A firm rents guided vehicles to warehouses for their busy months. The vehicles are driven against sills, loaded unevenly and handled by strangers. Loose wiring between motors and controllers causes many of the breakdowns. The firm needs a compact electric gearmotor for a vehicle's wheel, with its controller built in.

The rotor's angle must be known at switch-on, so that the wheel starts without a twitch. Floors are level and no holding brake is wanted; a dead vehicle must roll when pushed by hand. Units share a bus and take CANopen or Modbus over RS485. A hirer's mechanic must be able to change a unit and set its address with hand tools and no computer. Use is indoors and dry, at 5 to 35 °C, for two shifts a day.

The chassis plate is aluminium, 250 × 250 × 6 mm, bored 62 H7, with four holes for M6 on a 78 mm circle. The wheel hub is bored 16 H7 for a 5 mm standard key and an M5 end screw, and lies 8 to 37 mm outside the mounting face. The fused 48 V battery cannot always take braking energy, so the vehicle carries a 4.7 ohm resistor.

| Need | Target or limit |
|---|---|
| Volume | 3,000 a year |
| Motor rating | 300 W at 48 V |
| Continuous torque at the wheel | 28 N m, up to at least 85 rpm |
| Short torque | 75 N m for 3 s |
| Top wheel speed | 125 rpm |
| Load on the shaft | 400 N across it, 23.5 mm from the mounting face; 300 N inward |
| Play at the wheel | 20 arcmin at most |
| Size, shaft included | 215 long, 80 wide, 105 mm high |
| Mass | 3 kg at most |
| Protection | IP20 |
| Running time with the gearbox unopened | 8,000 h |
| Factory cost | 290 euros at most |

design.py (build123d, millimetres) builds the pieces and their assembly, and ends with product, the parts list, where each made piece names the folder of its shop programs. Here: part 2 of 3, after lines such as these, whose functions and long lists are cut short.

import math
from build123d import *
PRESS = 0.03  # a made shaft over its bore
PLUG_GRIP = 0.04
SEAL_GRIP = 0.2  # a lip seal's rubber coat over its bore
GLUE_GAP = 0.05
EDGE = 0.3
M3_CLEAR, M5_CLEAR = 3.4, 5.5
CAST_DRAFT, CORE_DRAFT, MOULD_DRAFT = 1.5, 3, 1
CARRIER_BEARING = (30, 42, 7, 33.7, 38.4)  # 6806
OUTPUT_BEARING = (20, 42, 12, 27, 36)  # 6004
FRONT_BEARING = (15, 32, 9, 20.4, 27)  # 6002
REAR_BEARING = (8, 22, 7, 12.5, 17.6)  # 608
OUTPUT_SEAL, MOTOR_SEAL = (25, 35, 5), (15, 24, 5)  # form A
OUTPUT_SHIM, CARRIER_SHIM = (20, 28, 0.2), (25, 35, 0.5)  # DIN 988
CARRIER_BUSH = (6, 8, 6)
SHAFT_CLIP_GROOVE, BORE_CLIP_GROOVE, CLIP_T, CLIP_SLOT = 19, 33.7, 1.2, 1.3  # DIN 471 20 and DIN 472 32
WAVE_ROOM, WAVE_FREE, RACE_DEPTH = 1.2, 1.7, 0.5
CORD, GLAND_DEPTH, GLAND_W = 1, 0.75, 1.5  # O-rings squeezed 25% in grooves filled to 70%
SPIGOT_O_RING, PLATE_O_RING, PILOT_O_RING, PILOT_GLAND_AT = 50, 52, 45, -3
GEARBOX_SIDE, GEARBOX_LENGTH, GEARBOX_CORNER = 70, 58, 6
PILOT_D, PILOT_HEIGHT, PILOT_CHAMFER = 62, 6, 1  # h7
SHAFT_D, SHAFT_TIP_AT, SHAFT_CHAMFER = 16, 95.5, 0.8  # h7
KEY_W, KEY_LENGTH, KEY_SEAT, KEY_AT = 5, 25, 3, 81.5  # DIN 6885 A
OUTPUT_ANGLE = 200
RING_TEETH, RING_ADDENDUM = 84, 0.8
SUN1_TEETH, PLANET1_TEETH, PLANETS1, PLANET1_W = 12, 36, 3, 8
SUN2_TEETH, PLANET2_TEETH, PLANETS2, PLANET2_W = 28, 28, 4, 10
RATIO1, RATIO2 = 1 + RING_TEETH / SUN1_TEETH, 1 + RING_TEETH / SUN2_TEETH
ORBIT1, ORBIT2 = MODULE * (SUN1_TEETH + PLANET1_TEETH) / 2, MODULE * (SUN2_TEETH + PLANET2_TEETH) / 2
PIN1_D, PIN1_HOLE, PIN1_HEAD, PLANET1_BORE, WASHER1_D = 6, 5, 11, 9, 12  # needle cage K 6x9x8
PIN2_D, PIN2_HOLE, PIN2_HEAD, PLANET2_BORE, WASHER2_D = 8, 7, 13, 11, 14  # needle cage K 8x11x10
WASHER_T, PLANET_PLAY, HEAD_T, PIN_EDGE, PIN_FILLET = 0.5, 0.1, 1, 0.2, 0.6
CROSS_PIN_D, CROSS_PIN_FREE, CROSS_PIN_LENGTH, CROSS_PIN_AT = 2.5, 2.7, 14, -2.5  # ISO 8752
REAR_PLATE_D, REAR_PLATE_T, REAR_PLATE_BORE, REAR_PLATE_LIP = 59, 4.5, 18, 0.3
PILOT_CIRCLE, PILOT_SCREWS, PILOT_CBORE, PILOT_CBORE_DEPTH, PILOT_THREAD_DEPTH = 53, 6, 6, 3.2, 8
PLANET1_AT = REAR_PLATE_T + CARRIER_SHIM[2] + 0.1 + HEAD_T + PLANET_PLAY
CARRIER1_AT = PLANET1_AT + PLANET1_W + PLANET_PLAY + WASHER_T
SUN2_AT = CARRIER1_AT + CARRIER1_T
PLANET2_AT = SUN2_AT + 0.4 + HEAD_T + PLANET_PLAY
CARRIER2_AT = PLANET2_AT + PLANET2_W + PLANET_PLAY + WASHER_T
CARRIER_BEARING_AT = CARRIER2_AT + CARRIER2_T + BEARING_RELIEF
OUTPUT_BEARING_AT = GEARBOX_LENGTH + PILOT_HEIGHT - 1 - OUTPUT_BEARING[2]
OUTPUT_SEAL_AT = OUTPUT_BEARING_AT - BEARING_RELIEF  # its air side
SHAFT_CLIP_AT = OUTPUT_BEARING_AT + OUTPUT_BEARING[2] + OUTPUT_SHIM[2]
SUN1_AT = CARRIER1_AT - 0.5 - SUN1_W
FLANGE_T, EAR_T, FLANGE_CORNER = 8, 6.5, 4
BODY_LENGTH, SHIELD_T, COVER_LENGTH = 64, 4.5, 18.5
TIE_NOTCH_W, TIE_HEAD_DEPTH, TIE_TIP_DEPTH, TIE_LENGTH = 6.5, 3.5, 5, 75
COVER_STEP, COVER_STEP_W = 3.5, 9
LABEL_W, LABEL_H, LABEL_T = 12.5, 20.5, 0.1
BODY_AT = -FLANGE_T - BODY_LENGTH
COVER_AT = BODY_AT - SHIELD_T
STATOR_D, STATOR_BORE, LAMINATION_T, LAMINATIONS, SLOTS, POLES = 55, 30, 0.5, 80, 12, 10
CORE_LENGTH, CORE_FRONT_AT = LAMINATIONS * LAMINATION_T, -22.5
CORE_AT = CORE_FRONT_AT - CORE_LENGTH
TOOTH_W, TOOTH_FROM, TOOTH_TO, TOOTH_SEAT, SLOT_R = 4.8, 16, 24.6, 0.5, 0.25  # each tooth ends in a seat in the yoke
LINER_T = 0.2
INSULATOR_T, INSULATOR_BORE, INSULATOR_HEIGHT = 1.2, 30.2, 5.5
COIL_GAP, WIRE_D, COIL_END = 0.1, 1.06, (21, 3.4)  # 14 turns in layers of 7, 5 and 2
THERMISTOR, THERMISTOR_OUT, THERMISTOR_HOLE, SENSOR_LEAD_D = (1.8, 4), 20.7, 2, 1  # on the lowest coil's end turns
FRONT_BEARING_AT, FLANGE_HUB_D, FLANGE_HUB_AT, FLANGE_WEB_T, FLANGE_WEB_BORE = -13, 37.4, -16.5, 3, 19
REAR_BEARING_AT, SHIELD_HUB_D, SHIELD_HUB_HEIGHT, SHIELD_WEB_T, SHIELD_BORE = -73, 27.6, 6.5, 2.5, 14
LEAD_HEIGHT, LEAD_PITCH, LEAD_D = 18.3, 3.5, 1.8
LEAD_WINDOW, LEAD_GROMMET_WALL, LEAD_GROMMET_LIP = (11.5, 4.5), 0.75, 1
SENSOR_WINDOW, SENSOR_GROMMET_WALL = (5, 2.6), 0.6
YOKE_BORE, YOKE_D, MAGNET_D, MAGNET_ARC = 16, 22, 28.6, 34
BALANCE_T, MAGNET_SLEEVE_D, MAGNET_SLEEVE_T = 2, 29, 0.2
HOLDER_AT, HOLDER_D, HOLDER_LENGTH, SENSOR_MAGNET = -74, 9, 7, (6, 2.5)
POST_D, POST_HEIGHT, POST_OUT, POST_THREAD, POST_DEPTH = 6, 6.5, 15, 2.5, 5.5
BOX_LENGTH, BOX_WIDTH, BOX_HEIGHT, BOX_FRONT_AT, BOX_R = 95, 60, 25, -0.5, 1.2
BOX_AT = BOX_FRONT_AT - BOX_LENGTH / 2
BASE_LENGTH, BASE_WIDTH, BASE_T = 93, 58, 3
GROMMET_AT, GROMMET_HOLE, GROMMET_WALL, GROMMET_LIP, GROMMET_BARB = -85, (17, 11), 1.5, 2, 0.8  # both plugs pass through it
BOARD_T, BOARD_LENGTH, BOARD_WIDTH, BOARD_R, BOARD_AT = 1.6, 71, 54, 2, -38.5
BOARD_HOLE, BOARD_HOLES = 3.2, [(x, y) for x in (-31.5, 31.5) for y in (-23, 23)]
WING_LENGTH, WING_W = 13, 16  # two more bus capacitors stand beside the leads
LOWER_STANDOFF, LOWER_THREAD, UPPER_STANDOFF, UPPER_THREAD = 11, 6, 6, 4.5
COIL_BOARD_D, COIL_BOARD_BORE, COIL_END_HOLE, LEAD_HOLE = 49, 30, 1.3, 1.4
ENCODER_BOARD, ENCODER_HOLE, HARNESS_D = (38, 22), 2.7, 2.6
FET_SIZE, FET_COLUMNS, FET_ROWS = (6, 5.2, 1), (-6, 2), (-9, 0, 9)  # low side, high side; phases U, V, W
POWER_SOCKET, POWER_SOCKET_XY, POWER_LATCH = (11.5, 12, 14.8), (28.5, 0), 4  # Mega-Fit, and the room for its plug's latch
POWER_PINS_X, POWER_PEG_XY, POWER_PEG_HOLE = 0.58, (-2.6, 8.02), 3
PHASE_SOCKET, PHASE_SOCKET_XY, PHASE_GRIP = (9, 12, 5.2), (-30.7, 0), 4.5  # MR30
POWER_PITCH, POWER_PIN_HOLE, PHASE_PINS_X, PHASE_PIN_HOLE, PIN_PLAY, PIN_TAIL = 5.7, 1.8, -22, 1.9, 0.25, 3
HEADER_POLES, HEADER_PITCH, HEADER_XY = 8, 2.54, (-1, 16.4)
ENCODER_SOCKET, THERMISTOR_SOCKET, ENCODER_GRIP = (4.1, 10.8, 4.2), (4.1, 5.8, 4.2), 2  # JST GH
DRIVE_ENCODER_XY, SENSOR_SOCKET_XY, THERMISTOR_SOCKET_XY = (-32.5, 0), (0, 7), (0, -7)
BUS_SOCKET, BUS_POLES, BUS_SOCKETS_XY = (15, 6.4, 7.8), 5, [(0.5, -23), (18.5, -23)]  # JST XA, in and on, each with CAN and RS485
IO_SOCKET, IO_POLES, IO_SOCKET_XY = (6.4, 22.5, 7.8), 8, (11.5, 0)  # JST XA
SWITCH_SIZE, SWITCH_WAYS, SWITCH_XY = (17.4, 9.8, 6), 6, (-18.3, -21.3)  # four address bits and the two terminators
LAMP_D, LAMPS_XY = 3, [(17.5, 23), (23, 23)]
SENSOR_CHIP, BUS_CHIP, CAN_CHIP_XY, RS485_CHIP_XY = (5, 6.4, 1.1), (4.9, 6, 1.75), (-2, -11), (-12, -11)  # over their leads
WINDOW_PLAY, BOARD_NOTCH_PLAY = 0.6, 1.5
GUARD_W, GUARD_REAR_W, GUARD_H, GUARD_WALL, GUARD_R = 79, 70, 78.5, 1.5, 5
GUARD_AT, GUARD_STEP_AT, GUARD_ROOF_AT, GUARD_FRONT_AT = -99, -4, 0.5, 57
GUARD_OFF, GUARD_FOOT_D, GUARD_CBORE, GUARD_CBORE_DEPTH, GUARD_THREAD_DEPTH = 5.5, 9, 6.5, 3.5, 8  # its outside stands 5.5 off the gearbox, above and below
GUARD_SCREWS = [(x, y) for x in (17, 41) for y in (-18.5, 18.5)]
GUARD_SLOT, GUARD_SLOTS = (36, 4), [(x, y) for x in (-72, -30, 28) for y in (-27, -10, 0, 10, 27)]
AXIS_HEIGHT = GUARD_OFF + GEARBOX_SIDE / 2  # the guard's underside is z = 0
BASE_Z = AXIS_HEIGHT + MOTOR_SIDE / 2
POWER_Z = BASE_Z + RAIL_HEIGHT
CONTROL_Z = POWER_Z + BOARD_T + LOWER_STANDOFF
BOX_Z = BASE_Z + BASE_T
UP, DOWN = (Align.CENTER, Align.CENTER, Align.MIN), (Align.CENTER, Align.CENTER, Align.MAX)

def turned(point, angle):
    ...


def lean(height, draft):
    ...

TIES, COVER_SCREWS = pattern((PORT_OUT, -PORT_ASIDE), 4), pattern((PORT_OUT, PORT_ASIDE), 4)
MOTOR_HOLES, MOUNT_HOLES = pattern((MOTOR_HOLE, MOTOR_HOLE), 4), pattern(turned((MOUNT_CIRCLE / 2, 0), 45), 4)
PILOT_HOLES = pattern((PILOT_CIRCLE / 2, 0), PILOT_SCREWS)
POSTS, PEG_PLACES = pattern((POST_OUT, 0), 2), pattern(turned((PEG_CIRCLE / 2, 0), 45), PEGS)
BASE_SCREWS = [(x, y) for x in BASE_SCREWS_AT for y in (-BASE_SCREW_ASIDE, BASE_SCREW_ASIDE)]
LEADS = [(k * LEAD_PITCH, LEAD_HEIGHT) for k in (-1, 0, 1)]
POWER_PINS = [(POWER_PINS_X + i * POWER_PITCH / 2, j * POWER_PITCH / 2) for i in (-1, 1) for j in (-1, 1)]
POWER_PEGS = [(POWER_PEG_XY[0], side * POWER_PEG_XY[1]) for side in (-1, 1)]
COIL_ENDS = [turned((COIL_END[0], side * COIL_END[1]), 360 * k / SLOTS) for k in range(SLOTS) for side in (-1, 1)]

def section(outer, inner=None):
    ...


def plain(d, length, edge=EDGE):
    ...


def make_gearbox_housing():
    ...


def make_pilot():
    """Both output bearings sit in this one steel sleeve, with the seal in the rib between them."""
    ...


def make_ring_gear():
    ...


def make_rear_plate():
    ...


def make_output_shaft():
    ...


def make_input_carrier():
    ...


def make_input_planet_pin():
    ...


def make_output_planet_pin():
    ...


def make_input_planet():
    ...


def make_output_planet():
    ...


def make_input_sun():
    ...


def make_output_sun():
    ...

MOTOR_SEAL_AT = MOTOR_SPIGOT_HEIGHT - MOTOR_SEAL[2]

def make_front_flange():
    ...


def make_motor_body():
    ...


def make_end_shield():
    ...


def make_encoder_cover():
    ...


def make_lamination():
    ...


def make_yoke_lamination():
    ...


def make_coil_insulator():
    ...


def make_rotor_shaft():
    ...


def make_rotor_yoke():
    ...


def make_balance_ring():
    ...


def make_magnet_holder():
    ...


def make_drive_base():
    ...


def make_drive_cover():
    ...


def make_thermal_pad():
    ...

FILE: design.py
def drive_board(upper):
    with BuildPart() as board:
        with BuildSketch() as outline:
            Rectangle(BOARD_LENGTH, BOARD_WIDTH)
            if upper:  # the supply socket stands up through it
                with Locations((POWER_SOCKET_XY[0] - POWER_SOCKET[0] / 2 - POWER_LATCH, POWER_SOCKET_XY[1])):
                    Rectangle(BOARD_LENGTH, POWER_SOCKET[1] + 2 * BOARD_NOTCH_PLAY, align=(Align.MIN, Align.CENTER), mode=Mode.SUBTRACT)
            else:
                with Locations(*[(-BOARD_LENGTH / 2, side * (BOARD_WIDTH - WING_W) / 2) for side in (-1, 1)]):
                    Rectangle(2 * WING_LENGTH, WING_W)
            fillet(outline.vertices(), BOARD_R)
            with Locations(*BOARD_HOLES):
                Circle(BOARD_HOLE / 2, mode=Mode.SUBTRACT)
        extrude(amount=BOARD_T)
    return board.part


def make_power_board():
    with BuildPart() as board:
        add(drive_board(False))
        with Locations(POWER_SOCKET_XY):
            with Locations(*POWER_PINS):
                Hole(POWER_PIN_HOLE / 2)
            with Locations(*POWER_PEGS):
                Hole(POWER_PEG_HOLE / 2)
        with Locations((PHASE_PINS_X, PHASE_SOCKET_XY[1])):
            with GridLocations(0, LEAD_PITCH, 1, 3):
                Hole(PHASE_PIN_HOLE / 2)
    return board.part


def make_control_board():
    return drive_board(True)


def make_encoder_board():
    with BuildPart() as board:
        with BuildSketch():
            RectangleRounded(*ENCODER_BOARD, 4)
            with Locations(*POSTS):
                Circle(ENCODER_HOLE / 2, mode=Mode.SUBTRACT)
        extrude(amount=BOARD_T)
    return board.part


def make_coil_board():
    with BuildPart() as board:
        with BuildSketch():
            Circle(COIL_BOARD_D / 2)
            Circle(COIL_BOARD_BORE / 2, mode=Mode.SUBTRACT)
            with Locations(*COIL_ENDS):
                Circle(COIL_END_HOLE / 2, mode=Mode.SUBTRACT)
            with Locations(*LEADS):
                Circle(LEAD_HOLE / 2, mode=Mode.SUBTRACT)
            with Locations((0, -THERMISTOR_OUT)):
                Circle(THERMISTOR_HOLE / 2, mode=Mode.SUBTRACT)
        extrude(amount=BOARD_T)
    return board.part


# ---- Touch guard


def guard_trough(wall=0):
    """The tray's outside, or with wall its room; both run on past its open front."""
    with BuildPart() as trough:
        for back, front, width in ((GUARD_AT, GUARD_FRONT_AT, GUARD_REAR_W), (GUARD_STEP_AT, GUARD_FRONT_AT + 20, GUARD_W)):
            with BuildSketch(Plane((back + wall, 0, GUARD_H))):
                RectangleRounded(front - back, width - 2 * wall, GUARD_R - wall, align=(Align.MIN, Align.CENTER))
            extrude(amount=wall - GUARD_H, taper=MOULD_DRAFT)
    return trough.part


def footed(shell):
    """Four feet hold the shell off the gearbox; their screws' heads are sunk from its outside, at z = 0."""
    with BuildPart() as guard:
        add(shell)
        with Locations(*GUARD_SCREWS):
            Cone(GUARD_FOOT_D / 2 + lean(GUARD_OFF, MOULD_DRAFT), GUARD_FOOT_D / 2, GUARD_OFF, align=UP)
        with Locations(*[Location((x, y, 0), (180, 0, 0)) for x, y in GUARD_SCREWS]):
            CounterBoreHole(M3_CLEAR / 2, GUARD_CBORE / 2, GUARD_CBORE_DEPTH, GUARD_OFF)
    return guard.part


def make_guard_tray():
    with BuildPart() as tray:
        add(guard_trough())
        add(guard_trough(GUARD_WALL), mode=Mode.SUBTRACT)
        with Locations((GUARD_FRONT_AT, 0, 0)):
            Box(2 * GUARD_W, 2 * GUARD_W, 2 * GUARD_W, align=(Align.MIN, Align.CENTER, Align.CENTER), mode=Mode.SUBTRACT)  # the chassis plate closes this end
        with BuildSketch():
            with Locations(*GUARD_SLOTS):
                SlotOverall(*GUARD_SLOT)
        extrude(amount=GUARD_WALL, mode=Mode.SUBTRACT)  # air enters here, and leaves beside the drive and the roof
    return footed(tray.part)


def make_guard_roof():
    with BuildPart() as roof:
        with BuildSketch(Plane((GUARD_ROOF_AT, 0, 0))):
            RectangleRounded(GUARD_FRONT_AT - GUARD_ROOF_AT, GEARBOX_SIDE, 2, align=(Align.MIN, Align.CENTER))
        extrude(amount=GUARD_WALL)
    return footed(roof.part)


# ---- Bought parts


def make_ring(bore, outside, width):
    """Shims, washers, bushes and sleeves."""
    with BuildPart() as ring:
        with BuildSketch():
            Circle(outside / 2)
            if bore:
                Circle(bore / 2, mode=Mode.SUBTRACT)
        extrude(amount=width)
    return ring.part


def make_inner_ring(bore, outside, width, inner, outer):
    with BuildPart() as ring:
        revolve(section(plain(inner, width, 0), plain(bore, width)), Axis.Z)
        with Locations((0, 0, width / 2)):
            Torus((inner + outer) / 4, (outer - inner) / 4 + RACE_DEPTH + 0.02, mode=Mode.SUBTRACT)
    return ring.part


def make_outer_ring(bore, outside, width, inner, outer):
    # Balls, cage and seals are drawn as one with the outer ring
    seals = [(outer, 0), (outer, EDGE), (inner + 0.1, EDGE), (inner + 0.1, width - EDGE), (outer, width - EDGE), (outer, width)]
    with BuildPart() as ring:
        revolve(section(plain(outside, width), seals), Axis.Z)
        with Locations((0, 0, width / 2)):
            Torus((inner + outer) / 4, (outer - inner) / 4 + RACE_DEPTH)  # the row of balls, which runs in the inner ring's groove
    return ring.part


def make_needle_cage(bore, outside, width):
    needle, middle = (outside - bore) / 2, (outside + bore) / 4
    with BuildPart() as cage:
        Cylinder(middle + 0.25 * needle, width - 0.2)
        Cylinder(middle - 0.2 * needle, width, mode=Mode.SUBTRACT)
        with PolarLocations(middle, 8):
            Cylinder(needle / 2 - 0.001, width - 1.6)  # the sort 0 to -0.002
    return cage.part


def make_shaft_seal(bore, outside, width):
    """The air side on z = 0, the sprung lip toward the grease."""
    r, room = bore / 2, (outside + SEAL_GRIP - bore) / 2  # the lip is drawn as the shaft has stretched it
    case = [(0.93, 0), (1, 0.1), (1, 0.9), (0.93, 1), (0.76, 1), (0.72, 0.95), (0.72, 0.28)]
    lip = [(0.3, 0.28), (0.25, 0.42), (0.3, 0.56), (0.3, 0.76), (0.36, 0.8), (0.36, 0.88), (0.3, 0.95), (0.23, 0.95), (0, 0.72), (0.205, 0.28), (0.22, 0)]
    with BuildPart() as seal:
        with BuildSketch(Plane.XZ):
            Polygon(*[(r + a * room, b * width) for a, b in case], *[(r + a * width, b * width) for a, b in lip], align=None)
            with Locations((r + 0.34 * width, 0.66 * width)):
                Circle(0.07 * width)
        revolve(axis=Axis.Z)
    return seal.part


def make_shaft_circlip():
    inner, back, lug, gap = SHAFT_CLIP_GROOVE / 2, 2.6, 4, 3.6
    with BuildPart() as ring:
        with BuildSketch():
            with Locations((0, 0.2 * back)):
                Circle(inner + 0.8 * back)
            Rectangle(gap + 2 * lug, inner + lug, align=(Align.CENTER, Align.MAX))
            Circle(inner + lug, mode=Mode.INTERSECT)
            Circle(inner, mode=Mode.SUBTRACT)
            Rectangle(gap, inner + 2 * lug, align=(Align.CENTER, Align.MAX), mode=Mode.SUBTRACT)
            with PolarLocations(inner + lug / 2, 2, 251, 76):
                Circle(1, mode=Mode.SUBTRACT)
        extrude(amount=CLIP_T)
    return ring.part


def make_bore_circlip():
    outer, back, lug, gap = BORE_CLIP_GROOVE / 2, 3.2, 5.4, 6.6
    with BuildPart() as ring:
        with BuildSketch():
            Circle(outer)
            with Locations((0, -0.2 * back)):
                Circle(outer - 0.8 * back, mode=Mode.SUBTRACT)
            with PolarLocations(outer - lug / 2 - 0.2, 2, 246, 96):
                Circle(lug / 2 - 0.2)
                Circle(1.25, mode=Mode.SUBTRACT)
            Rectangle(gap, 2 * outer, align=(Align.CENTER, Align.MAX), mode=Mode.SUBTRACT)
        extrude(amount=CLIP_T)
    return ring.part


def make_wave_washer():
    thickness, turns = 0.3, [math.radians(10 * k) for k in range(36)]
    wave = (WAVE_FREE - thickness) / 2
    rims = [Edge.make_spline([(d / 2 * math.cos(a), d / 2 * math.sin(a), wave + wave * math.cos(3 * a)) for a in turns], periodic=True) for d in (17.8, 21.6)]
    with BuildPart() as washer:
        extrude(Face.make_surface_from_curves(*rims), amount=thickness, dir=(0, 0, 1))
    return washer.part


def make_spring_pin():
    with BuildPart() as pin:
        revolve(section(plain(CROSS_PIN_FREE, CROSS_PIN_LENGTH), plain(CROSS_PIN_FREE - 1, CROSS_PIN_LENGTH, 0)), Axis.Z)
        Box(0.6, CROSS_PIN_FREE, CROSS_PIN_LENGTH, align=(Align.CENTER, Align.MIN, Align.MIN), mode=Mode.SUBTRACT)
    return pin.part


def make_key():
    with BuildPart() as key:
        with BuildSketch():
            SlotOverall(KEY_LENGTH, KEY_W)
        extrude(amount=KEY_W)
        chamfer(key.edges().group_by(Axis.Z)[0] + key.edges().group_by(Axis.Z)[-1], EDGE)
    return key.part


def make_screw(d, length, head):
    """ISO 4762 "cap", ISO 7045 "pan", ISO 7380 "button" or ISO 10642 "sunk"; z = 0 under the head, or on top of a countersunk one."""
    across, high = {("cap", 3): (5.5, 3), ("cap", 5): (8.5, 5), ("pan", 2.5): (5, 2.1), ("button", 3): (5.7, 1.65), ("sunk", 3): (6.72, 0)}[head, d]
    crown = [(d, (d - across) / 2), (across, 0)] if head == "sunk" else [(d, 0), (across, 0), (across, high, 0.1 * d * (head == "cap"))]
    with BuildPart() as screw:
        revolve(section([(d, -length, 0.12 * d), *crown]), Axis.Z)
        if head in ("pan", "button"):
            fillet(screw.edges().group_by(Axis.Z)[-1], 1.3)
        with BuildSketch(Plane.XY.offset(high)):
            if head == "pan":
                Rectangle(0.85 * d, 0.2 * d)
                Rectangle(0.2 * d, 0.85 * d)
            else:
                RegularPolygon(({3: 2.5, 5: 4}[d] if head == "cap" else 2) / 2, 6, major_radius=False)
        extrude(amount=-0.45 * d, mode=Mode.SUBTRACT)
    return screw.part


def make_standoff(length, depth):
    with BuildPart() as standoff:
        with BuildSketch():
            RegularPolygon(5.5 / 2, 6, major_radius=False)
        extrude(amount=length)
        revolve(section([(3, -6, EDGE), (3, 0)]), Axis.Z)
        with Locations((0, 0, length)):
            Hole(3 / 2, depth)
    return standoff.part


def make_grommet(hole, plate, wall, lip):
    """An oval grommet: its head lies under z = 0, and its barb is pushed through the plate."""
    with BuildPart() as grommet:
        for z, more, height, taper in ((0, 2 * wall, -lip, 0), (0, 0, plate, 0), (plate, GROMMET_BARB, lip, 30)):
            with BuildSketch(Plane.XY.offset(z)):
                SlotOverall(hole[0] + more, hole[1] + more)
            extrude(amount=height, taper=taper)
        with BuildSketch():
            SlotOverall(hole[0] - 2 * wall, hole[1] - 2 * wall)
        extrude(amount=plate + lip, both=True, mode=Mode.SUBTRACT)
    return grommet.part


def make_o_ring(bore):
    with BuildPart() as ring:
        Torus((bore + CORD) / 2, CORD / 2)
    return ring.part


def make_label():
    with BuildPart() as label:
        with BuildSketch():
            RectangleRounded(LABEL_W, LABEL_H, 0.8)
        extrude(amount=LABEL_T)
    return label.part


# The liner's outside, across the tooth and along the core
FORMER_W, FORMER_LENGTH = TOOTH_W + GLUE_GAP + 2 * LINER_T, CORE_LENGTH + 2 * INSULATOR_T + GLUE_GAP + 2 * LINER_T
LINER_TO = TOOTH_TO - GLUE_GAP


def coil_build(x):
    """How far the turns stand off the liner, at x along the tooth."""
    return lean(x, 180 / SLOTS) - COIL_GAP - FORMER_W / 2


def make_slot_liner():
    """The paper former of one coil on +x: a sleeve round the tooth, with flaps toward the bore and the yoke."""
    with BuildPart() as liner:
        with Locations((TOOTH_FROM, 0, 0)):
            Box(LINER_TO - TOOTH_FROM, FORMER_W, FORMER_LENGTH, align=(Align.MIN, Align.CENTER, Align.CENTER))
        for x in (TOOTH_FROM, LINER_TO - LINER_T):
            with Locations((x, 0, 0)):
                Box(LINER_T, FORMER_W + 2 * coil_build(x), FORMER_LENGTH, align=(Align.MIN, Align.CENTER, Align.CENTER))
        Box(2 * STATOR_D, FORMER_W - 2 * LINER_T, FORMER_LENGTH - 2 * LINER_T, mode=Mode.SUBTRACT)
    return liner.part


def make_coil():
    """One tooth coil on +x, with its two ends standing up to the coil board."""
    # The turns are drawn as one block; on teeth 1, 4, 6, 8, 9 and 11 they are wound the other way round
    with BuildPart() as coil:
        for x in (TOOTH_FROM + LINER_T, LINER_TO - LINER_T):
            with BuildSketch(Plane.YZ.offset(x)):
                RectangleRounded(FORMER_W + 2 * coil_build(x), FORMER_LENGTH + 2 * coil_build(x), coil_build(x) + 0.5)
        loft()
        Box(2 * STATOR_D, FORMER_W, FORMER_LENGTH, mode=Mode.SUBTRACT)
        with Locations(*[(COIL_END[0], side * COIL_END[1], -CORE_LENGTH / 2) for side in (-1, 1)]):
            Cylinder(WIRE_D / 2, INSULATOR_HEIGHT + BOARD_T + 0.6, align=DOWN)
    return coil.part


def make_thermistor():
    with BuildPart() as bead:
        Cylinder(THERMISTOR[0] / 2, THERMISTOR[1], align=DOWN)
        fillet(bead.edges().group_by(Axis.Z)[-1], EDGE)
    return bead.part


def make_rotor_magnet():
    with BuildPart() as magnet:
        with BuildSketch(Plane.XZ):
            with Locations(((YOKE_D + GLUE_GAP) / 2, 0)):
                Rectangle((MAGNET_D - YOKE_D - GLUE_GAP) / 2, CORE_LENGTH, align=(Align.MIN, Align.MIN))
        revolve(axis=Axis.Z, revolution_arc=MAGNET_ARC)
    return magnet.part


def make_fet():
    with BuildPart() as fet:
        Box(*FET_SIZE, align=DOWN)
    return fet.part


def make_chip(size):
    with BuildPart() as chip:
        Box(*size, align=UP)
    return chip.part


def make_power_socket():
    """Four keyed cells, the catch for the plug's latch toward -x, and two pegs that take the pull off the pins."""
    with BuildPart() as socket:
        Box(*POWER_SOCKET, align=UP)
        with BuildSketch():
            with Locations((POWER_PEG_XY[0], 0)):
                SlotCenterToCenter(2 * POWER_PEG_XY[1], POWER_PEG_HOLE + 1, rotation=90)
        extrude(amount=3)
        with BuildSketch(Plane.XZ):
            with Locations((-POWER_SOCKET[0] / 2, POWER_SOCKET[2])):
                Polygon((0, -0.5), (-1.5, -3.5), (0, -3.5), align=None)
        extrude(amount=1.7, both=True)
        with BuildSketch(Plane.XY.offset(POWER_SOCKET[2])) as cells:
            with Locations(*POWER_PINS):
                Rectangle(3.8, 4.6)
            chamfer(cells.vertices().group_by(Axis.X)[0], 1)
        extrude(amount=-11, mode=Mode.SUBTRACT)
        with Locations(*POWER_PINS):
            Box(1.1, 1.1, POWER_SOCKET[2] - 2, align=UP)
            Cylinder((POWER_PIN_HOLE - PIN_PLAY) / 2, PIN_TAIL, align=DOWN)
        with Locations(*POWER_PEGS):
            Cylinder((POWER_PEG_HOLE - GLUE_GAP) / 2, PIN_TAIL, align=DOWN)
    return socket.part


def make_top_socket(size, poles):
    """A shrouded header, entered from above, with a slot for the plug's latch in one long wall."""
    along = size[0] > size[1]
    with BuildPart() as socket:
        Box(*size, align=UP)
        with Locations((0, 0, 2)):
            Box(size[0] - 1.6, size[1] - 1.6, size[2], align=UP, mode=Mode.SUBTRACT)
            with Locations((0, -size[1] / 2) if along else (-size[0] / 2, 0)):
                Box(2, 2, size[2], align=UP, mode=Mode.SUBTRACT)
            with GridLocations(2.5, 2.5, poles if along else 1, 1 if along else poles):
                Box(0.64, 0.64, size[2] - 2.6, align=UP)
    return socket.part


def plug_nose(size, wider=0):
    with BuildSketch(Plane.YZ.offset(-size[0] / 2)) as sketch:
        with Locations((0, size[2] / 2)):
            Rectangle(size[1] - 1.6 + wider, size[2] - 1.4)
        chamfer(sketch.vertices().group_by(Axis.Y)[-1], 0.8)  # keyed
    return sketch.sketch


def make_side_socket(size):
    """A socket that lies on its board, with its mouth toward -x."""
    with BuildPart() as socket:
        Box(*size, align=UP)
        extrude(plug_nose(size), amount=0.7 * size[0], dir=(1, 0, 0), mode=Mode.SUBTRACT)
    return socket.part


def make_phase_socket():
    """Its three pins run on behind it, and down through the board."""
    reach, high, pin = PHASE_PINS_X - PHASE_SOCKET_XY[0], PHASE_SOCKET[2] / 2, PHASE_PIN_HOLE - PIN_PLAY
    with BuildPart() as socket:
        add(make_side_socket(PHASE_SOCKET))
        with Locations(*[(reach, k * LEAD_PITCH, high) for k in (-1, 0, 1)]):
            Cylinder(pin / 2, high + PIN_TAIL, align=DOWN)
            Box(reach - PHASE_SOCKET[0] / 2, 0.6 * pin, 0.6 * pin, align=(Align.MAX, Align.CENTER, Align.MAX))
    return socket.part


def make_plug(size, grip):
    with BuildPart() as plug:
        extrude(plug_nose(size, PLUG_GRIP), amount=0.7 * size[0], dir=(1, 0, 0))
        with Locations((-size[0] / 2 - grip / 2, 0, size[2] / 2)):
            Box(grip, size[1] - 0.8, size[2] - 0.6)
    return plug.part


def make_pin_header():
    with BuildPart() as header:
        Box(HEADER_POLES * HEADER_PITCH, 2 * HEADER_PITCH, 2.5, align=UP)
        with GridLocations(HEADER_PITCH, HEADER_PITCH, HEADER_POLES, 2):
            Box(0.64, 0.64, 8.5, align=UP)
    return header.part


def make_pin_socket():
    with BuildPart() as socket:
        Box(HEADER_POLES * HEADER_PITCH + 0.4, 2 * HEADER_PITCH, 8.5, align=DOWN)
        with Locations((0, 0, -8.5)):
            with GridLocations(HEADER_PITCH, HEADER_PITCH, HEADER_POLES, 2):
                Box(0.64 - PLUG_GRIP, 0.64 - PLUG_GRIP, 6.5, align=UP, mode=Mode.SUBTRACT)
    return socket.part


def make_address_switch():
    with BuildPart() as switch:
        Box(*SWITCH_SIZE, align=UP)
        with Locations((0, 0, SWITCH_SIZE[2])):
            with GridLocations(HEADER_PITCH, 0, SWITCH_WAYS, 1):
                Box(1.6, 4, 1, align=DOWN, mode=Mode.SUBTRACT)
                with Locations((0, 1, 0)):
                    Box(1.4, 1.4, 2)
    return switch.part


def make_lamp():
    with BuildPart() as lamp:
        Cylinder(LAMP_D / 2, 8, align=UP)
        fillet(lamp.edges().group_by(Axis.Z)[-1], LAMP_D / 2 - 0.1)
        Cylinder(2, 3.8, align=UP)  # its spacer and flange
    return lamp.part


# ---- Places

ON_AXIS = Location(Plane(origin=(0, 0, AXIS_HEIGHT), x_dir=(0, 1, 0), z_dir=(1, 0, 0)))
CARRIER_ANGLE = 180 / SUN2_TEETH + RATIO2 * OUTPUT_ANGLE  # the teeth are in mesh at these angles
ROTOR_ANGLE = 180 / SUN1_TEETH + RATIO1 * CARRIER_ANGLE
STAGE1 = [CARRIER_ANGLE + 360 * k / PLANETS1 for k in range(PLANETS1)]
STAGE2 = [OUTPUT_ANGLE + 360 * k / PLANETS2 for k in range(PLANETS2)]
COIL_BOARD_AT = CORE_AT - INSULATOR_HEIGHT - BOARD_T
ENCODER_BOARD_AT = COVER_AT - POST_HEIGHT - BOARD_T
THERMISTOR_AT = CORE_AT + (CORE_LENGTH - FORMER_LENGTH) / 2 - coil_build(THERMISTOR_OUT + THERMISTOR[0] / 2 - EDGE) - GLUE_GAP


def at(station, xy=(0, 0), angle=0, back=False):
    """On or beside the motor's axis; back turns the piece's z to the rear."""
    return ON_AXIS * Pos(*xy, station) * Rot(0, 0, angle) * Rot(0, 180 * back, 0)


def on_pin(station, orbit, angle, teeth=None):
    return at(station, turned((orbit, 0), angle), angle * (1 - RING_TEETH / teeth) if teeth else 0)


def on_board(xy, z):
    return Pos(BOARD_AT + xy[0], xy[1], z)


SENSOR_SOCKET_PLACE, THERMISTOR_SOCKET_PLACE = at(ENCODER_BOARD_AT, SENSOR_SOCKET_XY, 90, back=True), at(ENCODER_BOARD_AT, THERMISTOR_SOCKET_XY, 270, back=True)
DRIVE_SOCKET_PLACE, PHASE_SOCKET_PLACE = on_board(DRIVE_ENCODER_XY, CONTROL_Z + BOARD_T), on_board(PHASE_SOCKET_XY, POWER_Z + BOARD_T)
LABEL_PLACE = Pos((GUARD_ROOF_AT + GUARD_FRONT_AT) / 2, 0, GEARBOX_SIDE + 2 * GUARD_OFF)  # on the guard's roof

if __name__ == "__main__":
    lamination, yoke_lamination = make_lamination(), make_yoke_lamination()
    insulator, liner, coil, magnet, balance_ring = make_coil_insulator(), make_slot_liner(), make_coil(), make_rotor_magnet(), make_balance_ring()
    planet1, pin1, cage1, washer1 = make_input_planet(), make_input_planet_pin(), make_needle_cage(PIN1_D, PLANET1_BORE, PLANET1_W), make_ring(PIN1_D + 0.1, WASHER1_D, WASHER_T)
    planet2, pin2, cage2, washer2 = make_output_planet(), make_output_planet_pin(), make_needle_cage(PIN2_D, PLANET2_BORE, PLANET2_W), make_ring(PIN2_D + 0.1, WASHER2_D, WASHER_T)
    pilot_screw, motor_screw, tie_screw = make_screw(3, 10, "cap"), make_screw(5, 16, "cap"), make_screw(3, TIE_LENGTH, "cap")
    cover_screw, encoder_screw, base_screw, lid_screw = make_screw(3, 20, "button"), make_screw(POST_THREAD, 6, "pan"), make_screw(3, 8, "sunk"), make_screw(3, 6, "sunk")
    lower_standoff, upper_standoff, fet, lamp = make_standoff(LOWER_STANDOFF, LOWER_THREAD), make_standoff(UPPER_STANDOFF, UPPER_THREAD), make_fet(), make_lamp()
    bus_socket, encoder_socket, encoder_plug = make_top_socket(BUS_SOCKET, BUS_POLES), make_side_socket(ENCODER_SOCKET), make_plug(ENCODER_SOCKET, ENCODER_GRIP)
    guard_screw = make_screw(3, 8, "button")
    assembly = Compound(children=[
        at(0) * make_gearbox_housing(),  # Gearbox housing-1
        at(GEARBOX_LENGTH) * make_pilot(),  # Pilot-1
        *[at(GEARBOX_LENGTH + PILOT_HEIGHT - PILOT_CBORE_DEPTH, p) * pilot_screw for p in PILOT_HOLES],  # Pilot screw
        at(REAR_PLATE_T) * make_ring_gear(),  # Ring gear-1
        at(0) * make_rear_plate(),  # Rear plate-1
        at(REAR_PLATE_T - GLAND_DEPTH / 2) * make_o_ring(PLATE_O_RING),  # Plate O-ring-1
        at(GLAND_DEPTH / 2) * make_o_ring(SPIGOT_O_RING),  # Spigot O-ring-1
        at(GEARBOX_LENGTH + PILOT_GLAND_AT + GLAND_W / 2) * make_o_ring(PILOT_O_RING),  # Pilot O-ring-1
        at(REAR_PLATE_T) * make_ring(*CARRIER_SHIM),  # Carrier shim-1
        at(CARRIER_BEARING_AT) * make_outer_ring(*CARRIER_BEARING),  # Carrier bearing outer ring-1
        at(CARRIER_BEARING_AT) * make_inner_ring(*CARRIER_BEARING),  # Carrier bearing inner ring-1
        at(OUTPUT_BEARING_AT) * make_outer_ring(*OUTPUT_BEARING),  # Output bearing outer ring-1
        at(OUTPUT_BEARING_AT) * make_inner_ring(*OUTPUT_BEARING),  # Output bearing inner ring-1
        at(SHAFT_CLIP_AT - OUTPUT_SHIM[2]) * make_ring(OUTPUT_SHIM[0] + 0.1, *OUTPUT_SHIM[1:]),  # Output shim-1
        at(SHAFT_CLIP_AT) * make_shaft_circlip(),  # Shaft circlip-1
        at(OUTPUT_SEAL_AT, back=True) * make_shaft_seal(*OUTPUT_SEAL),  # Output seal-1
        at(CARRIER2_AT, angle=OUTPUT_ANGLE) * make_output_shaft(),  # Output shaft-1
        at(KEY_AT, angle=OUTPUT_ANGLE) * Pos(SHAFT_D / 2 - KEY_SEAT, 0, 0) * Rot(0, 90, 0) * make_key(),  # Key-1
        at(CARRIER2_AT) * make_ring(CARRIER_BUSH[0], CARRIER_BUSH[1] + PRESS, CARRIER_BUSH[2]),  # Carrier bush-1
        *[on_pin(CARRIER2_AT, ORBIT2, a) * pin2 for a in STAGE2],  # Output planet pin
        *[on_pin(CARRIER2_AT - WASHER_T, ORBIT2, a) * washer2 for a in STAGE2],  # Output thrust washer
        *[on_pin(PLANET2_AT + PLANET2_W / 2, ORBIT2, a) * cage2 for a in STAGE2],  # Output needle cage
        *[on_pin(PLANET2_AT, ORBIT2, a, PLANET2_TEETH) * planet2 for a in STAGE2],  # Output planet
        at(SUN2_AT, angle=CARRIER_ANGLE) * make_output_sun(),  # Output sun-1
        at(CARRIER2_AT - WASHER_T) * washer1,  # Sun washer-1
        at(CARRIER1_AT, angle=CARRIER_ANGLE) * make_input_carrier(),  # Input carrier-1
        *[on_pin(CARRIER1_AT, ORBIT1, a) * pin1 for a in STAGE1],  # Input planet pin
        *[on_pin(CARRIER1_AT - WASHER_T, ORBIT1, a) * washer1 for a in STAGE1],  # Input thrust washer
        *[on_pin(PLANET1_AT + PLANET1_W / 2, ORBIT1, a) * cage1 for a in STAGE1],  # Input needle cage
        *[on_pin(PLANET1_AT, ORBIT1, a, PLANET1_TEETH) * planet1 for a in STAGE1],  # Input planet
        at(SUN1_AT, angle=ROTOR_ANGLE) * make_input_sun(),  # Input sun-1
        at(CROSS_PIN_AT, angle=ROTOR_ANGLE) * Rot(0, 90, 0) * Pos(0, 0, -CROSS_PIN_LENGTH / 2) * make_spring_pin(),  # Cross pin-1
        at(0, angle=ROTOR_ANGLE) * make_rotor_shaft(),  # Rotor shaft-1
        at(CORE_AT) * make_rotor_yoke(),  # Rotor yoke-1
        *[at(CORE_AT, angle=360 * k / POLES) * magnet for k in range(POLES)],  # Rotor magnet
        *[at(x) * balance_ring for x in (CORE_FRONT_AT, CORE_AT - BALANCE_T)],  # Balance ring
        at(CORE_AT - BALANCE_T) * make_ring(MAGNET_SLEEVE_D - 2 * MAGNET_SLEEVE_T, MAGNET_SLEEVE_D, CORE_LENGTH + 2 * BALANCE_T),  # Magnet sleeve-1
        at(HOLDER_AT - HOLDER_LENGTH) * make_magnet_holder(),  # Magnet holder-1
        at(HOLDER_AT - HOLDER_LENGTH) * make_ring(0, *SENSOR_MAGNET),  # Encoder magnet-1
        at(FRONT_BEARING_AT) * make_outer_ring(*FRONT_BEARING),  # Front bearing outer ring-1
        at(FRONT_BEARING_AT) * make_inner_ring(*FRONT_BEARING),  # Front bearing inner ring-1
        at(FRONT_BEARING_AT - CLIP_T) * make_bore_circlip(),  # Bore circlip-1
        at(REAR_BEARING_AT) * make_outer_ring(*REAR_BEARING),  # Rear bearing outer ring-1
        at(REAR_BEARING_AT) * make_inner_ring(*REAR_BEARING),  # Rear bearing inner ring-1
        at(REAR_BEARING_AT - (WAVE_ROOM + WAVE_FREE) / 2) * make_wave_washer(),  # Wave washer-1
        at(MOTOR_SEAL_AT) * make_shaft_seal(*MOTOR_SEAL),  # Motor seal-1
        at(0) * make_front_flange(),  # Front flange-1
        *[at(-EAR_T, p, back=True) * motor_screw for p in MOTOR_HOLES],  # Flange screw
        *[at(-TIE_HEAD_DEPTH, p) * tie_screw for p in TIES],  # Tie screw
        at(BODY_AT) * make_motor_body(),  # Motor body-1
        *[at(CORE_AT + k * LAMINATION_T) * lamination for k in range(LAMINATIONS)],  # Lamination
        *[at(CORE_AT + k * LAMINATION_T) * yoke_lamination for k in range(LAMINATIONS)],  # Yoke lamination
        *[at(CORE_AT + CORE_LENGTH / 2, angle=360 * k / SLOTS) * liner for k in range(SLOTS)],  # Slot liner
        *[place * insulator for place in (at(CORE_FRONT_AT), at(CORE_AT, back=True))],  # Coil insulator
        *[at(CORE_AT + CORE_LENGTH / 2, angle=360 * k / SLOTS) * coil for k in range(SLOTS)],  # Coil
        at(COIL_BOARD_AT) * make_coil_board(),  # Coil board-1
        at(THERMISTOR_AT, (0, -THERMISTOR_OUT)) * make_thermistor(),  # Thermistor-1
        at(BODY_AT) * make_end_shield(),  # End shield-1

        at(COVER_AT, (0, LEAD_HEIGHT)) * make_grommet(LEAD_WINDOW, SHIELD_WEB_T, LEAD_GROMMET_WALL, LEAD_GROMMET_LIP),  # Lead grommet-1
        at(COVER_AT, (0, -THERMISTOR_OUT)) * make_grommet(SENSOR_WINDOW, SHIELD_WEB_T, SENSOR_GROMMET_WALL, LEAD_GROMMET_LIP),  # Sensor grommet-1
        at(ENCODER_BOARD_AT) * make_encoder_board(),  # Encoder board-1
        at(ENCODER_BOARD_AT + BOARD_T) * make_chip(SENSOR_CHIP),  # Angle sensor-1
        *[at(ENCODER_BOARD_AT, p, back=True) * encoder_screw for p in POSTS],  # Encoder screw
        *[place * encoder_socket for place in (SENSOR_SOCKET_PLACE, DRIVE_SOCKET_PLACE)],  # Encoder socket
        *[place * encoder_plug for place in (SENSOR_SOCKET_PLACE, DRIVE_SOCKET_PLACE)],  # Encoder plug
        THERMISTOR_SOCKET_PLACE * make_side_socket(THERMISTOR_SOCKET),  # Thermistor socket-1
        THERMISTOR_SOCKET_PLACE * make_plug(THERMISTOR_SOCKET, ENCODER_GRIP),  # Thermistor plug-1
        at(COVER_AT) * make_encoder_cover(),  # Encoder cover-1
        *[at(COVER_AT - COVER_LENGTH + COVER_STEP, p, back=True) * cover_screw for p in COVER_SCREWS],  # Cover screw
        LABEL_PLACE * make_label(),  # Label-1
        Pos(BOX_AT, 0, BASE_Z) * make_drive_base(),  # Drive base-1
        *[Pos(x, y, BOX_Z) * base_screw for x, y in BASE_SCREWS],  # Base screw
        Pos(GROMMET_AT, 0, BOX_Z) * Rot(0, 180, 90) * make_grommet(GROMMET_HOLE, BASE_T, GROMMET_WALL, GROMMET_LIP),  # Grommet-1
        on_board((sum(FET_COLUMNS) / 2, 0), BOX_Z) * make_thermal_pad(),  # Thermal pad-1
        on_board((0, 0), POWER_Z) * make_power_board(),  # Power board-1
        *[on_board((x, y), POWER_Z) * fet for y in FET_ROWS for x in FET_COLUMNS],  # MOSFET
        on_board(POWER_SOCKET_XY, POWER_Z + BOARD_T) * make_power_socket(),  # Supply socket-1
        PHASE_SOCKET_PLACE * make_phase_socket(),  # Phase socket-1
        PHASE_SOCKET_PLACE * make_plug(PHASE_SOCKET, PHASE_GRIP),  # Phase plug-1
        on_board(HEADER_XY, POWER_Z + BOARD_T) * make_pin_header(),  # Pin header-1
        *[on_board(p, POWER_Z + BOARD_T) * lower_standoff for p in BOARD_HOLES],  # Lower standoff
        on_board((0, 0), CONTROL_Z) * make_control_board(),  # Control board-1
        on_board(HEADER_XY, CONTROL_Z) * make_pin_socket(),  # Pin socket-1
        *[on_board(p, CONTROL_Z + BOARD_T) * bus_socket for p in BUS_SOCKETS_XY],  # Bus socket
        on_board(IO_SOCKET_XY, CONTROL_Z + BOARD_T) * make_top_socket(IO_SOCKET, IO_POLES),  # IO socket-1
        on_board(SWITCH_XY, CONTROL_Z + BOARD_T) * make_address_switch(),  # Address switch-1
        on_board(CAN_CHIP_XY, CONTROL_Z + BOARD_T) * make_chip(BUS_CHIP),  # CAN transceiver-1
        on_board(RS485_CHIP_XY, CONTROL_Z + BOARD_T) * make_chip(BUS_CHIP),  # RS485 transceiver-1
        on_board(LAMPS_XY[0], CONTROL_Z + BOARD_T) * lamp,  # Run lamp-1
        on_board(LAMPS_XY[1], CONTROL_Z + BOARD_T) * lamp,  # Fault lamp-1
        *[on_board(p, CONTROL_Z + BOARD_T) * upper_standoff for p in BOARD_HOLES],  # Upper standoff
        Pos(BOX_AT, 0, BOX_Z) * make_drive_cover(),  # Drive cover-1
        *[on_board(p, BOX_Z + BOX_HEIGHT) * lid_screw for p in BOARD_HOLES],  # Lid screw
        Pos(0, 0, GEARBOX_SIDE + 2 * GUARD_OFF) * Rot(180, 0, 0) * make_guard_roof(),  # Guard roof-1
        Pos(0, 0, 0) * make_guard_tray(),  # Guard tray-1
        *[Pos(x, y, AXIS_HEIGHT + side * (GEARBOX_SIDE / 2 + GUARD_OFF - GUARD_CBORE_DEPTH)) * Rot(90 - 90 * side, 0, 0) * guard_screw for side in (1, -1) for x, y in GUARD_SCREWS],  # Guard screw
    ])

    def copies(name, count, first=1):
        return [f"{name}-{k}" for k in range(first, first + count)]

    def made(name, material, finish, **more):
        return {name: {"folder": name.lower().replace(" ", "_"), "material": material, "finish": finish, **more}}

    def bought(name, what, material, finish, grams, **more):
        return {name: {"bought": what, "material": material, "finish": finish, "grams": grams, **more}}

    def standoff_threads(length, depth):
        return [{"male": True, "d": 3, "pitch": 0.5, "from": [0, 0, 0], "to": [0, 0, -6]}, {"male": False, "d": 3, "pitch": 0.5, "from": [0, 0, length], "to": [0, 0, length - depth]}]

    def joined(some, to, how):
        return [[one, to, how] for one in some]

    def put(what, way, travel):
        return {"put": what if isinstance(what, list) else [what], "from": list(way), "travel": travel}

    def hinge(name, on, xy=(0, 0), station=0):
        return {"name": name, "type": "hinge", "on": on, "moves": name, "at": [station, xy[0], AXIS_HEIGHT + xy[1]], "axis": [1, 0, 0]}

    def rings(name):
        return [f"{name} bearing outer ring-1", f"{name} bearing inner ring-1"]

    def planet_steps(stage, count):
        """Each planet is threaded on its pin, which is then pressed home to its shoulder."""
        steps = []
        for k in range(1, count + 1):
            threaded = [put(f"{stage} {name}-{k}", FRONT, 20) for name in ("needle cage", "planet", "thrust washer")]
            steps += [{"group": f"{stage} planet set {k}", "steps": [{"put": [f"{stage} planet pin-{k}"]}, *threaded]}, put(f"@{stage} planet set {k}", REAR, 10)]
        return steps

    def coil_steps():
        """Each coil is wound on its liner on a mandrel, baked, and pushed over its tooth."""
        steps = []
        for k, (former, turns) in enumerate(zip(liners, coils)):
            steps += [{"group": f"wound coil {k + 1}", "steps": [{"put": [former]}, {"put": [turns], "in_place": "wound"}]}, put(f"@wound coil {k + 1}", (0, *turned((1, 0), 360 * k / SLOTS)), 12)]
        return steps

    def stacked(sheets):
        return [{"put": sheets[:1]}, *[put(one, FRONT, 5) for one in sheets[1:]]]

    FRONT, REAR, ABOVE, BELOW = (1, 0, 0), (-1, 0, 0), (0, 0, 1), (0, 0, -1)
    laminations, yokes = copies("Lamination", LAMINATIONS), copies("Yoke lamination", LAMINATIONS)
    liners, coils, magnets, fets = copies("Slot liner", SLOTS), copies("Coil", SLOTS), copies("Rotor magnet", POLES), copies("MOSFET", 6)
    control_parts = ["Bus socket-1", "Bus socket-2", "IO socket-1", "Address switch-1", "Run lamp-1", "Fault lamp-1", "Encoder socket-2", "CAN transceiver-1", "RS485 transceiver-1"]
    power_parts = ["Supply socket-1", "Phase socket-1", "Pin header-1"]

    def phase_lead(k, colour):
        y, bend, rise = k * LEAD_PITCH, 3.1 * LEAD_D, GROMMET_AT + 1
        start, end = AXIS_HEIGHT + LEAD_HEIGHT, POWER_Z + BOARD_T + PHASE_SOCKET[2] / 2
        plug = BOARD_AT + PHASE_SOCKET_XY[0] - PHASE_SOCKET[0] / 2 - PHASE_GRIP
        way = [([COIL_BOARD_AT, y, start], REAR), ([rise + bend + 1, y, start], REAR), ([rise, y, start + bend + 1], ABOVE), ([rise, y, end - bend], ABOVE), ([plug, y, end], FRONT)]
        return {"d": LEAD_D, "finish": f"{colour} rubber", "through": [["frame", p, list(d)] for p, d in way]}

    def encoder_harness():
        rise, end = ENCODER_BOARD_AT - ENCODER_SOCKET[2] / 2, CONTROL_Z + BOARD_T + ENCODER_SOCKET[2] / 2
        reach = ENCODER_SOCKET[0] / 2 + ENCODER_GRIP
        plug = BOARD_AT + DRIVE_ENCODER_XY[0] - reach
        way = [([rise, 0, AXIS_HEIGHT + SENSOR_SOCKET_XY[1] + reach], ABOVE), ([rise, 0, end - (plug - rise)], ABOVE), ([plug, 0, end], FRONT)]
        return {"d": HARNESS_D, "finish": "grey rubber", "through": [["frame", p, list(d)] for p, d in way]}

    def thermistor_lead():
        rise, start, bend = ENCODER_BOARD_AT - THERMISTOR_SOCKET[2] / 2, AXIS_HEIGHT - THERMISTOR_OUT, 5 * SENSOR_LEAD_D
        plug = AXIS_HEIGHT + THERMISTOR_SOCKET_XY[1] - THERMISTOR_SOCKET[0] / 2 - ENCODER_GRIP
        way = [([THERMISTOR_AT - THERMISTOR[1], 0, start], REAR), ([rise + bend, 0, start], REAR), ([rise, 0, start + bend], ABOVE), ([rise, 0, plug], ABOVE)]
        return {"d": SENSOR_LEAD_D, "finish": "white rubber", "through": [["frame", p, list(d)] for p, d in way]}

    product = {
        "name": "Integrated 48 V 300 W servo gearmotor, 32:1, for AGV wheels",
        "yearly": 3000,
        "part_of": "automated guided vehicle",
        "stands": False,
        "mounted": ["Gearbox housing-1"],
        "pieces": {
            **made("Gearbox housing", "aluminium 6061-T6", "#242427 anodised aluminium"),
            **made("Pilot", "steel C45", "bright steel"),
            **made("Ring gear", "alloy steel 42CrMo4", "steel"),
            **made("Rear plate", "aluminium 6061-T6", "aluminium"),
            **made("Output shaft", "alloy steel 42CrMo4", "bright steel"),
            **made("Input carrier", "alloy steel 42CrMo4", "steel"),
            **made("Input planet pin", "bearing steel 100Cr6", "bright steel"),
            **made("Output planet pin", "bearing steel 100Cr6", "bright steel"),
            **made("Input planet", "case-hardening steel 16MnCr5", "steel"),
            **made("Output planet", "case-hardening steel 16MnCr5", "steel"),
            **made("Input sun", "case-hardening steel 16MnCr5", "steel"),
            **made("Output sun", "case-hardening steel 16MnCr5", "steel"),
            **made("Front flange", "aluminium A380", "#8a8580 cast aluminium"),
            **made("Motor body", "aluminium 6063-T6", "#c4c1be anodised aluminium"),
            **made("End shield", "aluminium A380", "#7c7875 cast aluminium"),
            **made("Encoder cover", "PA6-GF30 V0", "black plastic"),
            **made("Lamination", "electrical steel M400-50A", "steel"),
            **made("Yoke lamination", "electrical steel M400-50A", "steel"),
            **made("Coil insulator", "PA6-GF30 V0", "#e6dfc8 plastic"),
            **made("Rotor shaft", "alloy steel 42CrMo4", "bright steel"),
            **made("Rotor yoke", "free-cutting steel 11SMnPb30", "steel"),
            **made("Balance ring", "brass C360", "brass"),
            **made("Magnet holder", "brass C360", "brass"),
            **made("Drive base", "aluminium 6063-T6", "#c4bcb8 anodised aluminium"),
            **made("Drive cover", "PA6-GF30 V0", "black plastic"),
            **made("Guard tray", "PA6-GF30 V0", "black plastic"),
            **made("Guard roof", "PA6-GF30 V0", "black plastic"),
            **made("Thermal pad", "silicone", "#7f9cc4 rubber"),  # ceramic-filled, 3 W/m K
            **made("Power board", "FR4", "green plastic"),
            **made("Control board", "FR4", "green plastic"),
            **made("Encoder board", "FR4", "green plastic"),
            **made("Coil board", "FR4", "green plastic"),  # high-Tg
            **bought("Carrier bearing outer ring", "ball bearing 6806, open, 30 x 42 x 7", "bearing steel 100Cr6", "bright steel", 16),
            **bought("Carrier bearing inner ring", "ball bearing 6806, open, 30 x 42 x 7", "bearing steel 100Cr6", "bright steel", 9),
            **{f"{name} bearing {ring} ring": {"bought": f"BEARING {size}"} for name, size in (("Output", 6004), ("Front", 6002), ("Rear", 608)) for ring in ("outer", "inner")},  # 2RS
            **bought("Input needle cage", "needle roller and cage bearing K 6 x 9 x 8", "bearing steel 100Cr6", "bright steel", 0.8),
            **bought("Output needle cage", "needle roller and cage bearing K 8 x 11 x 10", "bearing steel 100Cr6", "bright steel", 1.2),
            **bought("Cross pin", "slotted spring pin 2.5 x 14, ISO 8752", "spring steel", "blackened spring steel", 0.3, flexible=True),
            **bought("Input thrust washer", "shim ring 6 x 12 x 0.5, steel, DIN 988", "spring steel", "bright steel", 0.3),
            **bought("Output thrust washer", "shim ring 8 x 14 x 0.5, steel, DIN 988", "spring steel", "bright steel", 0.4),
            **bought("Sun washer", "shim ring 6 x 12 x 0.5, steel, DIN 988", "spring steel", "bright steel", 0.3),
            **bought("Carrier shim", "shim ring 25 x 35 x 0.5, steel, DIN 988", "spring steel", "bright steel", 1.8),
            **bought("Output shim", "shim ring 20 x 28 x 0.2, steel, DIN 988", "spring steel", "bright steel", 0.5),
            **bought("Carrier bush", "wrapped composite bush 6 x 8 x 6", "steel with bronze and PTFE", "bronze", 1),
            **bought("Shaft circlip", "shaft circlip DIN 471 20 x 1.2, groove 19 x 1.3", "spring steel", "blackened spring steel", 1.3),
            **bought("Bore circlip", "bore circlip DIN 472 32 x 1.2, groove 33.7 x 1.3", "spring steel", "blackened spring steel", 2.3),
            **bought("Wave washer", "wave spring washer for bearing 608, 21.6 x 17.8 x 0.3, 1.7 high, 28 N at 1.2", "spring steel", "bright steel", 0.3, flexible=True),
            **bought("Output seal", "rotary shaft seal 25 x 35 x 5, type A, nbr", "rubber", "black rubber", 4),
            **bought("Motor seal", "rotary shaft seal 15 x 24 x 5, type A, nbr", "rubber", "black rubber", 3),
            **bought("Key", "parallel key DIN6885 A 5 x 5 x 25, steel C45", "steel C45", "blackened steel", 4.7),
            **bought("Coil", "self-bonding enamelled copper winding wire 1.06 mm, class H, 14 turns", "copper", "copper", 11.3),
            **bought("Thermistor", "NTC thermistor 100 kilohm, bead 1.8 x 4, to 200 C, on a twin PTFE lead", "epoxy", "black plastic", 0.03),
            **bought("Slot liner", "aramid paper slot liner 0.2, die-cut and creased", "aramid paper", "#efe8d0 plastic", 0.2),
            **bought("Rotor magnet", "arc magnet N42SH, R14.3 x R11 x 40, 34 degrees", "neodymium", "nickel", 7.4),  # north and south face out in turn, five of each
            **bought("Magnet sleeve", "thin-wall stainless tube 29 x 0.2, 44 long", "stainless steel 304", "stainless steel", 6.3),
            **bought("Encoder magnet", "disc magnet 6 x 2.5, magnetised across, neodymium", "neodymium", "nickel", 0.5),
            **bought("Label", "self-adhesive polyester label 12.5 x 20.5, with the sign for a hot surface", "PET", "#d8d8d4 plastic", 0.05),
            **bought("Grommet", "oval push-in silicone grommet, bore 14 x 8, hole 17 x 11, for 3 mm plate", "silicone", "black rubber", 0.7),
            **bought("Lead grommet", "oval push-in silicone grommet, bore 10 x 3, hole 11.5 x 4.5, for 2.5 mm plate", "silicone", "black rubber", 0.2),
            **bought("Sensor grommet", "oval push-in silicone grommet, bore 3.8 x 1.4, hole 5 x 2.6, for 2.5 mm plate", "silicone", "black rubber", 0.1),
            **bought("Lower standoff", "brass hexagon pillar M3, 11 high, male and female", "brass", "brass", 2.4, threads=standoff_threads(LOWER_STANDOFF, LOWER_THREAD)),
            **bought("Upper standoff", "brass hexagon pillar M3, 6 high, male and female", "brass", "brass", 1.4, threads=standoff_threads(UPPER_STANDOFF, UPPER_THREAD)),
            **bought("MOSFET", "MOSFET BSC040N10NS5, 100 V, 4 milliohm, 0.4 W", "epoxy and copper", "black plastic", 0.1),
            **bought("Supply socket", "Molex Mega-Fit latching board socket 76829-0004, 4 poles, 48 V, 23 A", "LCP and copper alloy", "black plastic", 4),
            **bought("Phase socket", "MR30PW board socket, 3 poles, 15 A, 30 A peak", "nylon and brass", "yellow plastic", 2),
            **bought("Phase plug", "MR30 cable plug, 3 poles, 15 A, 30 A peak", "nylon and brass", "yellow plastic", 1.5),
            **bought("Encoder socket", "JST GH board socket SM06B-GHS-TB, 6 poles", "nylon", "#efe8d0 plastic", 0.3),
            **bought("Encoder plug", "JST GH cable plug GHR-06V-S, 6 poles", "nylon", "white plastic", 0.2),
            **bought("Thermistor socket", "JST GH board socket SM02B-GHS-TB, 2 poles", "nylon", "#efe8d0 plastic", 0.2),
            **bought("Thermistor plug", "JST GH cable plug GHR-02V-S, 2 poles", "nylon", "white plastic", 0.1),
            **bought("Bus socket", "JST XA latching board socket B05B-XASK-1, 5 poles", "nylon", "white plastic", 0.7),
            **bought("IO socket", "JST XA latching board socket B08B-XASK-1, 8 poles", "nylon", "white plastic", 1),
            **bought("Pin header", "board-to-board header strip, 16 poles in two rows, 2.54 mm, 3 A", "PBT and brass", "black plastic", 1),
            **bought("Pin socket", "board-to-board socket strip, 16 poles in two rows, 2.54 mm, 3 A", "PBT and bronze", "black plastic", 1.3),
            **bought("Address switch", "DIP switch, 6 ways, 2.54 mm pitch", "PBT", "red plastic", 1.3),
            **bought("Angle sensor", "magnetic absolute angle sensor AS5047P, TSSOP-14", "epoxy and copper", "black plastic", 0.1),
            **bought("CAN transceiver", "CAN transceiver SN65HVD230, 3.3 V, SOIC-8", "epoxy and copper", "black plastic", 0.1),
            **bought("RS485 transceiver", "RS485 transceiver MAX3485, 3.3 V, SOIC-8", "epoxy and copper", "black plastic", 0.1),
            **bought("Run lamp", "LED 3 mm, green, on a spacer", "epoxy", "green plastic", 0.2),
            **bought("Fault lamp", "LED 3 mm, red, on a spacer", "epoxy", "red plastic", 0.2),
            **{f"{name} O-ring": {"bought": f"ORING {bore}x{CORD}"} for name, bore in (("Plate", PLATE_O_RING), ("Spigot", SPIGOT_O_RING), ("Pilot", PILOT_O_RING))},  # NBR 70
            # All screws and standoffs go in with medium threadlocker
            "Pilot screw": {"bought": "ISO4762 M3x10"},
            "Flange screw": {"bought": "ISO4762 M5x16", "finish": "stainless steel"},
            "Tie screw": {"bought": "ISO4762 M3x75"},  # a stock length beyond the standard's table
            "Cover screw": {"bought": "ISO7380 M3x20", "finish": "blackened steel"},
            "Encoder screw": {"bought": "ISO7045 M2.5x6"},
            "Base screw": {"bought": "ISO10642 M3x8"},
            "Lid screw": {"bought": "ISO10642 M3x6", "finish": "blackened steel"},
            "Guard screw": {"bought": "ISO7380 M3x8", "finish": "blackened steel"},
        },
        "bodies": {
            "frame": ["Gearbox housing-1"],
            "output": ["Output shaft-1", "Key-1", "Carrier bearing inner ring-1", "Output bearing inner ring-1", "Output shim-1", "Shaft circlip-1", "Carrier bush-1", "Sun washer-1",
                       *copies("Output planet pin", PLANETS2), *copies("Output thrust washer", PLANETS2)],
            "carrier": ["Input carrier-1", "Output sun-1", *copies("Input planet pin", PLANETS1), *copies("Input thrust washer", PLANETS1)],
            "rotor": ["Rotor shaft-1", "Rotor yoke-1", *magnets, *copies("Balance ring", 2), "Magnet sleeve-1", "Input sun-1", "Cross pin-1", "Magnet holder-1", "Encoder magnet-1",
                      "Front bearing inner ring-1", "Rear bearing inner ring-1"],
            **{f"output planet {k}": [f"Output planet-{k}", f"Output needle cage-{k}"] for k in range(1, PLANETS2 + 1)},
            **{f"input planet {k}": [f"Input planet-{k}", f"Input needle cage-{k}"] for k in range(1, PLANETS1 + 1)},
        },
        "joins": [
            *joined(["Ring gear-1", "Rear plate-1"], "Gearbox housing-1", "press"),  # the ring is shrunk in
            *joined(["Carrier bearing outer ring-1", "Output bearing outer ring-1", "Output seal-1"], "Pilot-1", "press"),
            *joined(["Carrier bearing inner ring-1", "Output bearing inner ring-1", "Key-1", "Carrier bush-1", *copies("Output planet pin", PLANETS2)], "Output shaft-1", "press"),
            ["Shaft circlip-1", "Output shaft-1", "snap"],
            *joined(["Output sun-1", *copies("Input planet pin", PLANETS1)], "Input carrier-1", "press"),
            *joined(["Cross pin-1", "Rotor yoke-1", *copies("Balance ring", 2), "Front bearing inner ring-1", "Rear bearing inner ring-1"], "Rotor shaft-1", "press"),
            ["Cross pin-1", "Input sun-1", "press"], ["Input sun-1", "Rotor shaft-1", "glue"],  # retaining compound for 175 C keeps the pinned shank from fretting
            *joined(magnets, "Rotor yoke-1", "glue"),
            *joined(copies("Balance ring", 2), "Magnet sleeve-1", "glue"),
            *joined(["Rotor shaft-1", "Encoder magnet-1"], "Magnet holder-1", "glue"),
            *joined(["Front bearing outer ring-1", "Motor seal-1"], "Front flange-1", "press"),
            ["Bore circlip-1", "Front flange-1", "snap"],
            *[[a, b, "glue"] for stack in (laminations, yokes) for a, b in zip(stack, stack[1:])],  # bonding varnish, baked
            *[[a, b, "press"] for a, b in zip(laminations, yokes)],  # this and the next: pressed and shrunk in as bonded stacks
            *joined(yokes, "Motor body-1", "press"),  # a bonded shrink fit: the cold stack is wetted with retaining compound for 175 C as it goes into the hot body
            ["Coil insulator-1", laminations[-1], "glue"], ["Coil insulator-2", laminations[0], "glue"],  # this and the next three: the wound stator is impregnated with resin
            *[[a, b, "glue"] for a, b in zip(liners, coils)],
            *joined(liners, "Coil insulator-1", "glue"),
            ["Thermistor-1", "Coil board-1", "glue"],
            *joined(coils, "Coil board-1", "solder"),
            *joined(["Encoder socket-1", "Thermistor socket-1", "Angle sensor-1"], "Encoder board-1", "solder"),
            *joined([*fets, *power_parts], "Power board-1", "solder"),
            *joined([*control_parts, "Pin socket-1"], "Control board-1", "solder"),
            ["Phase plug-1", "Phase socket-1", "press"], ["Pin header-1", "Pin socket-1", "press"],  # plugged, held by their sprung contacts
            ["Encoder plug-1", "Encoder socket-1", "press"], ["Encoder plug-2", "Encoder socket-2", "press"], ["Thermistor plug-1", "Thermistor socket-1", "press"],  # plugged and latched
            *joined(["Lead grommet-1", "Sensor grommet-1"], "End shield-1", "snap"), ["Grommet-1", "Drive base-1", "snap"], ["Label-1", "Guard roof-1", "glue"],
            ["Thermal pad-1", "Drive base-1", "glue"],  # only tacky; the transistors squeeze it by 15%
        ],
